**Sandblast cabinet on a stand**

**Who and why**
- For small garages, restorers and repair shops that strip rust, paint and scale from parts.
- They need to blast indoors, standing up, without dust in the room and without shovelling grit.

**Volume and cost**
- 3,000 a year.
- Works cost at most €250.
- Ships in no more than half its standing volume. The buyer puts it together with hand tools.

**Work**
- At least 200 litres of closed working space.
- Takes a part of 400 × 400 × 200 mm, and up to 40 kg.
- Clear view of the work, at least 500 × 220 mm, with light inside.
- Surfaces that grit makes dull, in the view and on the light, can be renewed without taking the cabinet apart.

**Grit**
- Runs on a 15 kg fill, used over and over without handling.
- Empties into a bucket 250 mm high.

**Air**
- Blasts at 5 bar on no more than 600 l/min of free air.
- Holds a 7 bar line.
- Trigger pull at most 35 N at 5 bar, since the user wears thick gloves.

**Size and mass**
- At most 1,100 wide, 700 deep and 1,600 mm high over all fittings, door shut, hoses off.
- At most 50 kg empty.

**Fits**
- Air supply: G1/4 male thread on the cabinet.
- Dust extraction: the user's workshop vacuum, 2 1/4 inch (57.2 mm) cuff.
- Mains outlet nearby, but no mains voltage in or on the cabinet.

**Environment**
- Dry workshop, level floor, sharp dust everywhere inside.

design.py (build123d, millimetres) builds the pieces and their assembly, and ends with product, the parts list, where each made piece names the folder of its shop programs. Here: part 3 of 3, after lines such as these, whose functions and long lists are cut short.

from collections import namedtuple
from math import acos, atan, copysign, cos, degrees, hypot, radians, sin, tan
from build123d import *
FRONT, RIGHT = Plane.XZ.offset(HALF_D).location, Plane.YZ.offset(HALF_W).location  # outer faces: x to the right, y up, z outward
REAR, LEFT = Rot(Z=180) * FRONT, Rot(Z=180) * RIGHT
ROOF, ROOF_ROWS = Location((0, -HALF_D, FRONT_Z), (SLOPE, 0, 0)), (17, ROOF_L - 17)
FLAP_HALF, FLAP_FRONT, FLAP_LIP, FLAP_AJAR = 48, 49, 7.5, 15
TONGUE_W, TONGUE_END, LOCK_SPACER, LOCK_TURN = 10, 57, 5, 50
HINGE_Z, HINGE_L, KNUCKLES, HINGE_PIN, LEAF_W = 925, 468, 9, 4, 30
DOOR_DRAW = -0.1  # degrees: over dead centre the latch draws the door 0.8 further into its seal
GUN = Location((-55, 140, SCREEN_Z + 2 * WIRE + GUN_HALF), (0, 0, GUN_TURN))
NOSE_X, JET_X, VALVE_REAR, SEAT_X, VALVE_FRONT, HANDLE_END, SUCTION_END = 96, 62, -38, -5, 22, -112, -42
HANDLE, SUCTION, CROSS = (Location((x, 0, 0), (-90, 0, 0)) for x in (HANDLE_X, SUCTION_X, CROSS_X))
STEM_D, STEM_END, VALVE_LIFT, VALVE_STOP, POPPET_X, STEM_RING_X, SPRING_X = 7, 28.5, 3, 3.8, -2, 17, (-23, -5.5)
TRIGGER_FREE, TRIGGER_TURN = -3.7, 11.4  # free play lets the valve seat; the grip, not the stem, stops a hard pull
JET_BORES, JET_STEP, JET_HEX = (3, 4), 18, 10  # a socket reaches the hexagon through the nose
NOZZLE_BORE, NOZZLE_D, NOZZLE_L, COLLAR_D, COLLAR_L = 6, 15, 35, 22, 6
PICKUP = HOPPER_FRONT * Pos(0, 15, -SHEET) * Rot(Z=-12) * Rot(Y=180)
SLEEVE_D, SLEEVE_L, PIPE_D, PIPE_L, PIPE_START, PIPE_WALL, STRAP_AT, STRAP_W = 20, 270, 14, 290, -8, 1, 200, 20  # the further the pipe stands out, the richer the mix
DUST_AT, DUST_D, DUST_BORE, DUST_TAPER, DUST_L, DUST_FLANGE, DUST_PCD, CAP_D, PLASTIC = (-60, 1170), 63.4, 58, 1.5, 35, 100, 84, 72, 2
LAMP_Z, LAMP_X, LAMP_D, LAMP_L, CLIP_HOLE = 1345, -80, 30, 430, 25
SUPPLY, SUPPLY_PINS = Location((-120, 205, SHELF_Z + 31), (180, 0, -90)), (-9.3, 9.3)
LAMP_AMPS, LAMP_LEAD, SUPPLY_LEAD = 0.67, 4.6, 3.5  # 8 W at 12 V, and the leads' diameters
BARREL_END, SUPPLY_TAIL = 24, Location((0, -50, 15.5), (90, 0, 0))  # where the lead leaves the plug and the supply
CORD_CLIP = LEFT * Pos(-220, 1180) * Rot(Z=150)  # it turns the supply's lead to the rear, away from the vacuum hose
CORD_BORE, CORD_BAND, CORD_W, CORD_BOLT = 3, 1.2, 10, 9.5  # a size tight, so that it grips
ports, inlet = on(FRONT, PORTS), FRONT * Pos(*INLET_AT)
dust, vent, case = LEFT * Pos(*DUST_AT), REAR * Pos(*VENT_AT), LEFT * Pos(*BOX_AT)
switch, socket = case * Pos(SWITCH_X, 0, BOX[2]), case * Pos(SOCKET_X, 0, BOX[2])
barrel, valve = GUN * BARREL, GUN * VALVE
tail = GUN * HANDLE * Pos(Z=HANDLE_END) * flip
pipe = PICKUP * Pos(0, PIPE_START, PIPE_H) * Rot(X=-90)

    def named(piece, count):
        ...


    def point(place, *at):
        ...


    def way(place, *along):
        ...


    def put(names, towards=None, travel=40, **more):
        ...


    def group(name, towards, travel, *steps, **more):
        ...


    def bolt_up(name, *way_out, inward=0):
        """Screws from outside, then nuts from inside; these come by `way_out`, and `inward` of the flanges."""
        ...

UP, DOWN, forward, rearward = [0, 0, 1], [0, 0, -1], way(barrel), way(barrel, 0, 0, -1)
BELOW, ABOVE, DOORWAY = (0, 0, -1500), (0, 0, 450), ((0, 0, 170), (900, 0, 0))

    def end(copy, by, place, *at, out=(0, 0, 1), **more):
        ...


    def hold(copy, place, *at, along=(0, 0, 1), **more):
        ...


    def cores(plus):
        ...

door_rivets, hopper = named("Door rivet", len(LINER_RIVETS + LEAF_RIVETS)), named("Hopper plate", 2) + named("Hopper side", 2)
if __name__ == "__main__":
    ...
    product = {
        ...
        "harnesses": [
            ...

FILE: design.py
            # the supply's own 1500 mm, centre plus: a loop lets the plug be drawn, the clip takes a pull, and the rest lies on the shelf while idle
            {"name": "Supply lead", "after": "Power supply-1",
             "ends": {"supply": end("Power supply-1", "lead", SUPPLY * SUPPLY_TAIL),
                      "barrel": end("Socket-1", "barrel", socket, 0, 0, BARREL_END, drawn="Supply plug-1")},
             "holds": {"clip": hold("Cord clip-1", CORD_CLIP, 0, 0, CORD_BAND + CORD_BORE / 2, along=(0, 1, 0), after="Cord clip-1")},
             "runs": [["barrel", 175, "clip", 1310, [-440, 290, 1020], [-425, 305, 850], [-370, 290, 680], [-320, 230, 565],
                       [-240, 170, 550], [-70, 155, 550], [-15, 210, 550], [-70, 265, 550], [-190, 265, 550], [-220, 235, 554], "supply"]],
             "cables": [{"kind": "2xAWG22 cable", "d": SUPPLY_LEAD, "from": "supply", "to": "barrel", "cores": cores("+12V")}]}],
        "order": [
            put("Front panel-1"),
            put(named("Seal ring", 2), FRONT), put(named("Glove ring", 2), FRONT, 60), *bolt_up("rings"),
            put("Air inlet-1", FRONT), put("Inlet washer-1", REAR), put("Inlet nut-1", REAR),
            *group("latch", FRONT, 30, put("Latch lever-1"), put("Latch hook-1", FRONT), put("Hook rivet-1", UP), put("Latch base-1", REAR), put("Lever rivet-1", UP)), *bolt_up("latch"),
            *group("roof", ROOF, 40, put("Roof-1"), put(named("Roof tape", 2), way(ROOF, 0, 0, -1))),
            *group("rear", REAR, 60, put("Rear panel-1"), put("Baffle-1", FRONT), put("Vent ring-1", REAR, 10), *bolt_up("earth"),
                   *group("lamp", FRONT, 40, put("Lamp tube-1"), put("Lamp clip-1", LEFT, 70), put("Lamp clip-2", RIGHT, 70), put("Lamp cap-1", LEFT), put("Lamp-1", RIGHT, LAMP_L), put("Blind cap-1", RIGHT)),
                   *bolt_up("lamp")),
            *bolt_up("roof", BELOW, inward=60), put("Side tape-1", LEFT),
            *group("left", LEFT, 60, put("Left panel-1"), put("Dust port-1", LEFT), *bolt_up("dust")), *bolt_up("left", BELOW, inward=60),
            # the shell is still open below and at the door; the lamp is plugged in with the box held off the panel
            put("Cable gland-1", RIGHT), put("Gland nut-1", LEFT),
            *group("box", LEFT, 40, put("Switch box-1"), put(["Switch-1", "Switch rocker-1"], LEFT), put(["Socket-1", "Socket contacts-1"], LEFT), put("Socket nut-1", RIGHT)), *bolt_up("box"),
            put("Sill-1", RIGHT),
            put("Fixed leaf-1", REAR), *bolt_up("hinge", BELOW, inward=60),
            put("Leg-1", [1, -1, 0]), put("Leg-2", [1, 1, 0]), put("Leg-3", [-1, 1, 0]), put("Leg-4", [-1, -1, 0]), *bolt_up("legs", BELOW, inward=60),
            *group("floor", DOWN, 850, put("Floor frame-1"), put("Contact shim-1", UP), put("Contact shim-2", DOWN), put(named("Crossbar", 5), UP), put("Rim tape-2", UP), put("Screen-1", UP)),
            *group("hopper", DOWN, 850,
                   put("Hopper plate-1"), put("Pivot bracket-1", FRONT), put("Pickup strap-1", PICKUP), put("Weld nut-1", PICKUP),
                   put("Pickup sleeve-1", pipe, SLEEVE_L), put("Pickup pipe-1", pipe, PIPE_L), put("Pickup screw-1", PICKUP, 20),
                   put("Hopper side-1", RIGHT), put("Hopper side-2", LEFT), *group("rear plate", REAR, 60, put("Hopper plate-2"), put("Weld stud-1", REAR)), *bolt_up("seam", ABOVE),
                   put("Rim tape-1", UP), put("Hopper sealer-1", in_place="poured"),  # pressed from a cartridge
                   *[put(name, REAR, 20) for name in ("Lock spacer-1", "Flap lock-1", "Wave washer-1", "Lock nut-2")],
                   *group("flap", DOWN, 40, put("Dump flap-1"), put("Flap pad-1", UP)), put(["Wave washer-2", "Wave washer-3"], FRONT),
                   put("Pivot screw-1", RIGHT, 55), put("Lock nut-1", LEFT, 12)),
            # the window is still open, so that the far nuts and corners can be reached
            *bolt_up("rim", *DOORWAY, inward=60), put("Shell sealer-1", in_place="poured"), put("Shelf-1", DOWN, 560), *bolt_up("shelf", BELOW), put(named("Foot", 4), DOWN),
            put("Supply plug-1", LEFT), put(["Power supply-1", "Supply pins-1"], REAR, 110), put("Cord clip-1", LEFT), *bolt_up("cord"),
            *[put(name, ROOF) for name in ("Window gasket-1", "Glass-1", "Cover pane-1")],
            put("Edge tape-1", in_place="wound"), put("Window frame-1", ROOF), *bolt_up("window", (0, 0, -100), DOORWAY[1]), put("Guard film-1", path=[way(ROOF, 0, 0, -150), DOORWAY[1]]),
            *group("gun", None, None,
                   put("Gun body-1"), put("Passage ring-1", GUN * CROSS, 10), put("Passage plug-1", GUN * CROSS, 10),
                   *group("valve", rearward, 65, put("Valve stem-1"), put(["Seat O-ring-1", "Stem O-ring-1"], in_place="opened")),  # stretched over the stem
                   *[put(name, rearward) for name in ("Valve spring-1", "Sealing ring-1", "Valve plug-1")],
                   put("Trigger-1", way(GUN, 1, -1, 0), 20), put("Trigger rivet-1", UP),
                   put("Air jet-1", forward, 50), *group("nose", forward, 20, put("Nozzle nut-1"), put("Nozzle-1", rearward, 55), put("Nozzle washer-1", rearward)),
                   put("Sealing ring-2", tail), put("Hose tail-1", tail), path=DOORWAY),
            put(["Air hose-1", "Abrasive hose-1", "Left glove-1", "Right glove-1"], in_place="threaded"),  # pushed onto their tails and spigots
            put(named("Air hose clip", 2) + named("Abrasive hose clip", 2) + named("Glove clamp", 2), in_place="opened"),  # the small clips ride on their hoses beforehand
            put("Door seal-1", RIGHT),
            # the hook is swung open while the door is hung
            *group("door", RIGHT, 60, put("Door-1"), put(["Door liner-1", "Door leaf-1"], RIGHT), put(door_rivets, RIGHT, 20), aside={"Latch hook-1": [0, -12, 0]}),
            put("Hinge pin-1", UP, HINGE_L + 5),
            put("Cap-1", LEFT), put("Cap-2", REAR)],
        "show": [
            {"move": {"flap": -FLAP_AJAR}, "seconds": 0.4}, {"move": {"lock": LOCK_TURN}, "seconds": 0.4},
            {"move": {"door": DOOR_DRAW}, "seconds": 0.1}, {"move": {"lever": 45, "hook": 35}, "seconds": 0.3}, {"move": {"lever": 80, "hook": 100}, "seconds": 0.3}, {"move": {"door": 100}, "seconds": 1},
            {"move": {"switch": 20}, "seconds": 0.2}, {"light": True, "seconds": 0.4},
            {"move": {"door": DOOR_DRAW}, "seconds": 1}, {"move": {"lever": 45, "hook": 35}, "seconds": 0.3}, {"move": {"lever": 0, "hook": 0}, "seconds": 0.3}, {"move": {"door": 0}, "seconds": 0.1},
            {"move": {"trigger": TRIGGER_TURN}, "seconds": 0.7}, {"move": {"trigger": 0}, "seconds": 0.4}],
        "carries": [{"on": ["Screen-1"], "newtons": 500}, {"on": ["Shelf-1"], "newtons": 200}, {"on": hopper, "newtons": 180}],
        "spec": {
            "size": [None, 570, 1400], "grams": 46300, "volts": 12, "watts": 8,
            "mates": [["Air inlet-1", "G1/4 male"], ["Gun body-1", "G1/4 port"]],
            "loads": [{"in": "Gun body-1", "bar": 8.6}, {"in": "Air inlet-1", "bar": 8.6}],
            "work": [{"drive": "trigger", "by": "finger", "out": "valve", "travel": VALVE_LIFT, "newtons": 75}],
            "flows": [{"of": "air", "bar": 5.5, "in": point(inlet, 0, 0, 26), "out": point(barrel, 0, 0, NOSE_X + NOZZLE_L - 1), "open": {"trigger": TRIGGER_TURN}, "shut": {"trigger": 0}, "bore": JET_BORES[0]},
                      {"of": "air", "bar": 0, "in": point(pipe, 0, 0, 2), "out": point(barrel, 0, 0, NOSE_X + NOZZLE_L - 1), "bore": 5},  # air laden with grit, drawn by the jet
                      {"of": "air", "bar": 0, "in": point(vent, 0, 0, -1), "out": point(dust, 0, 0, DUST_L - 15), "open": {"dust cap": 30, "vent cap": 30}, "bore": 25}]},
    }
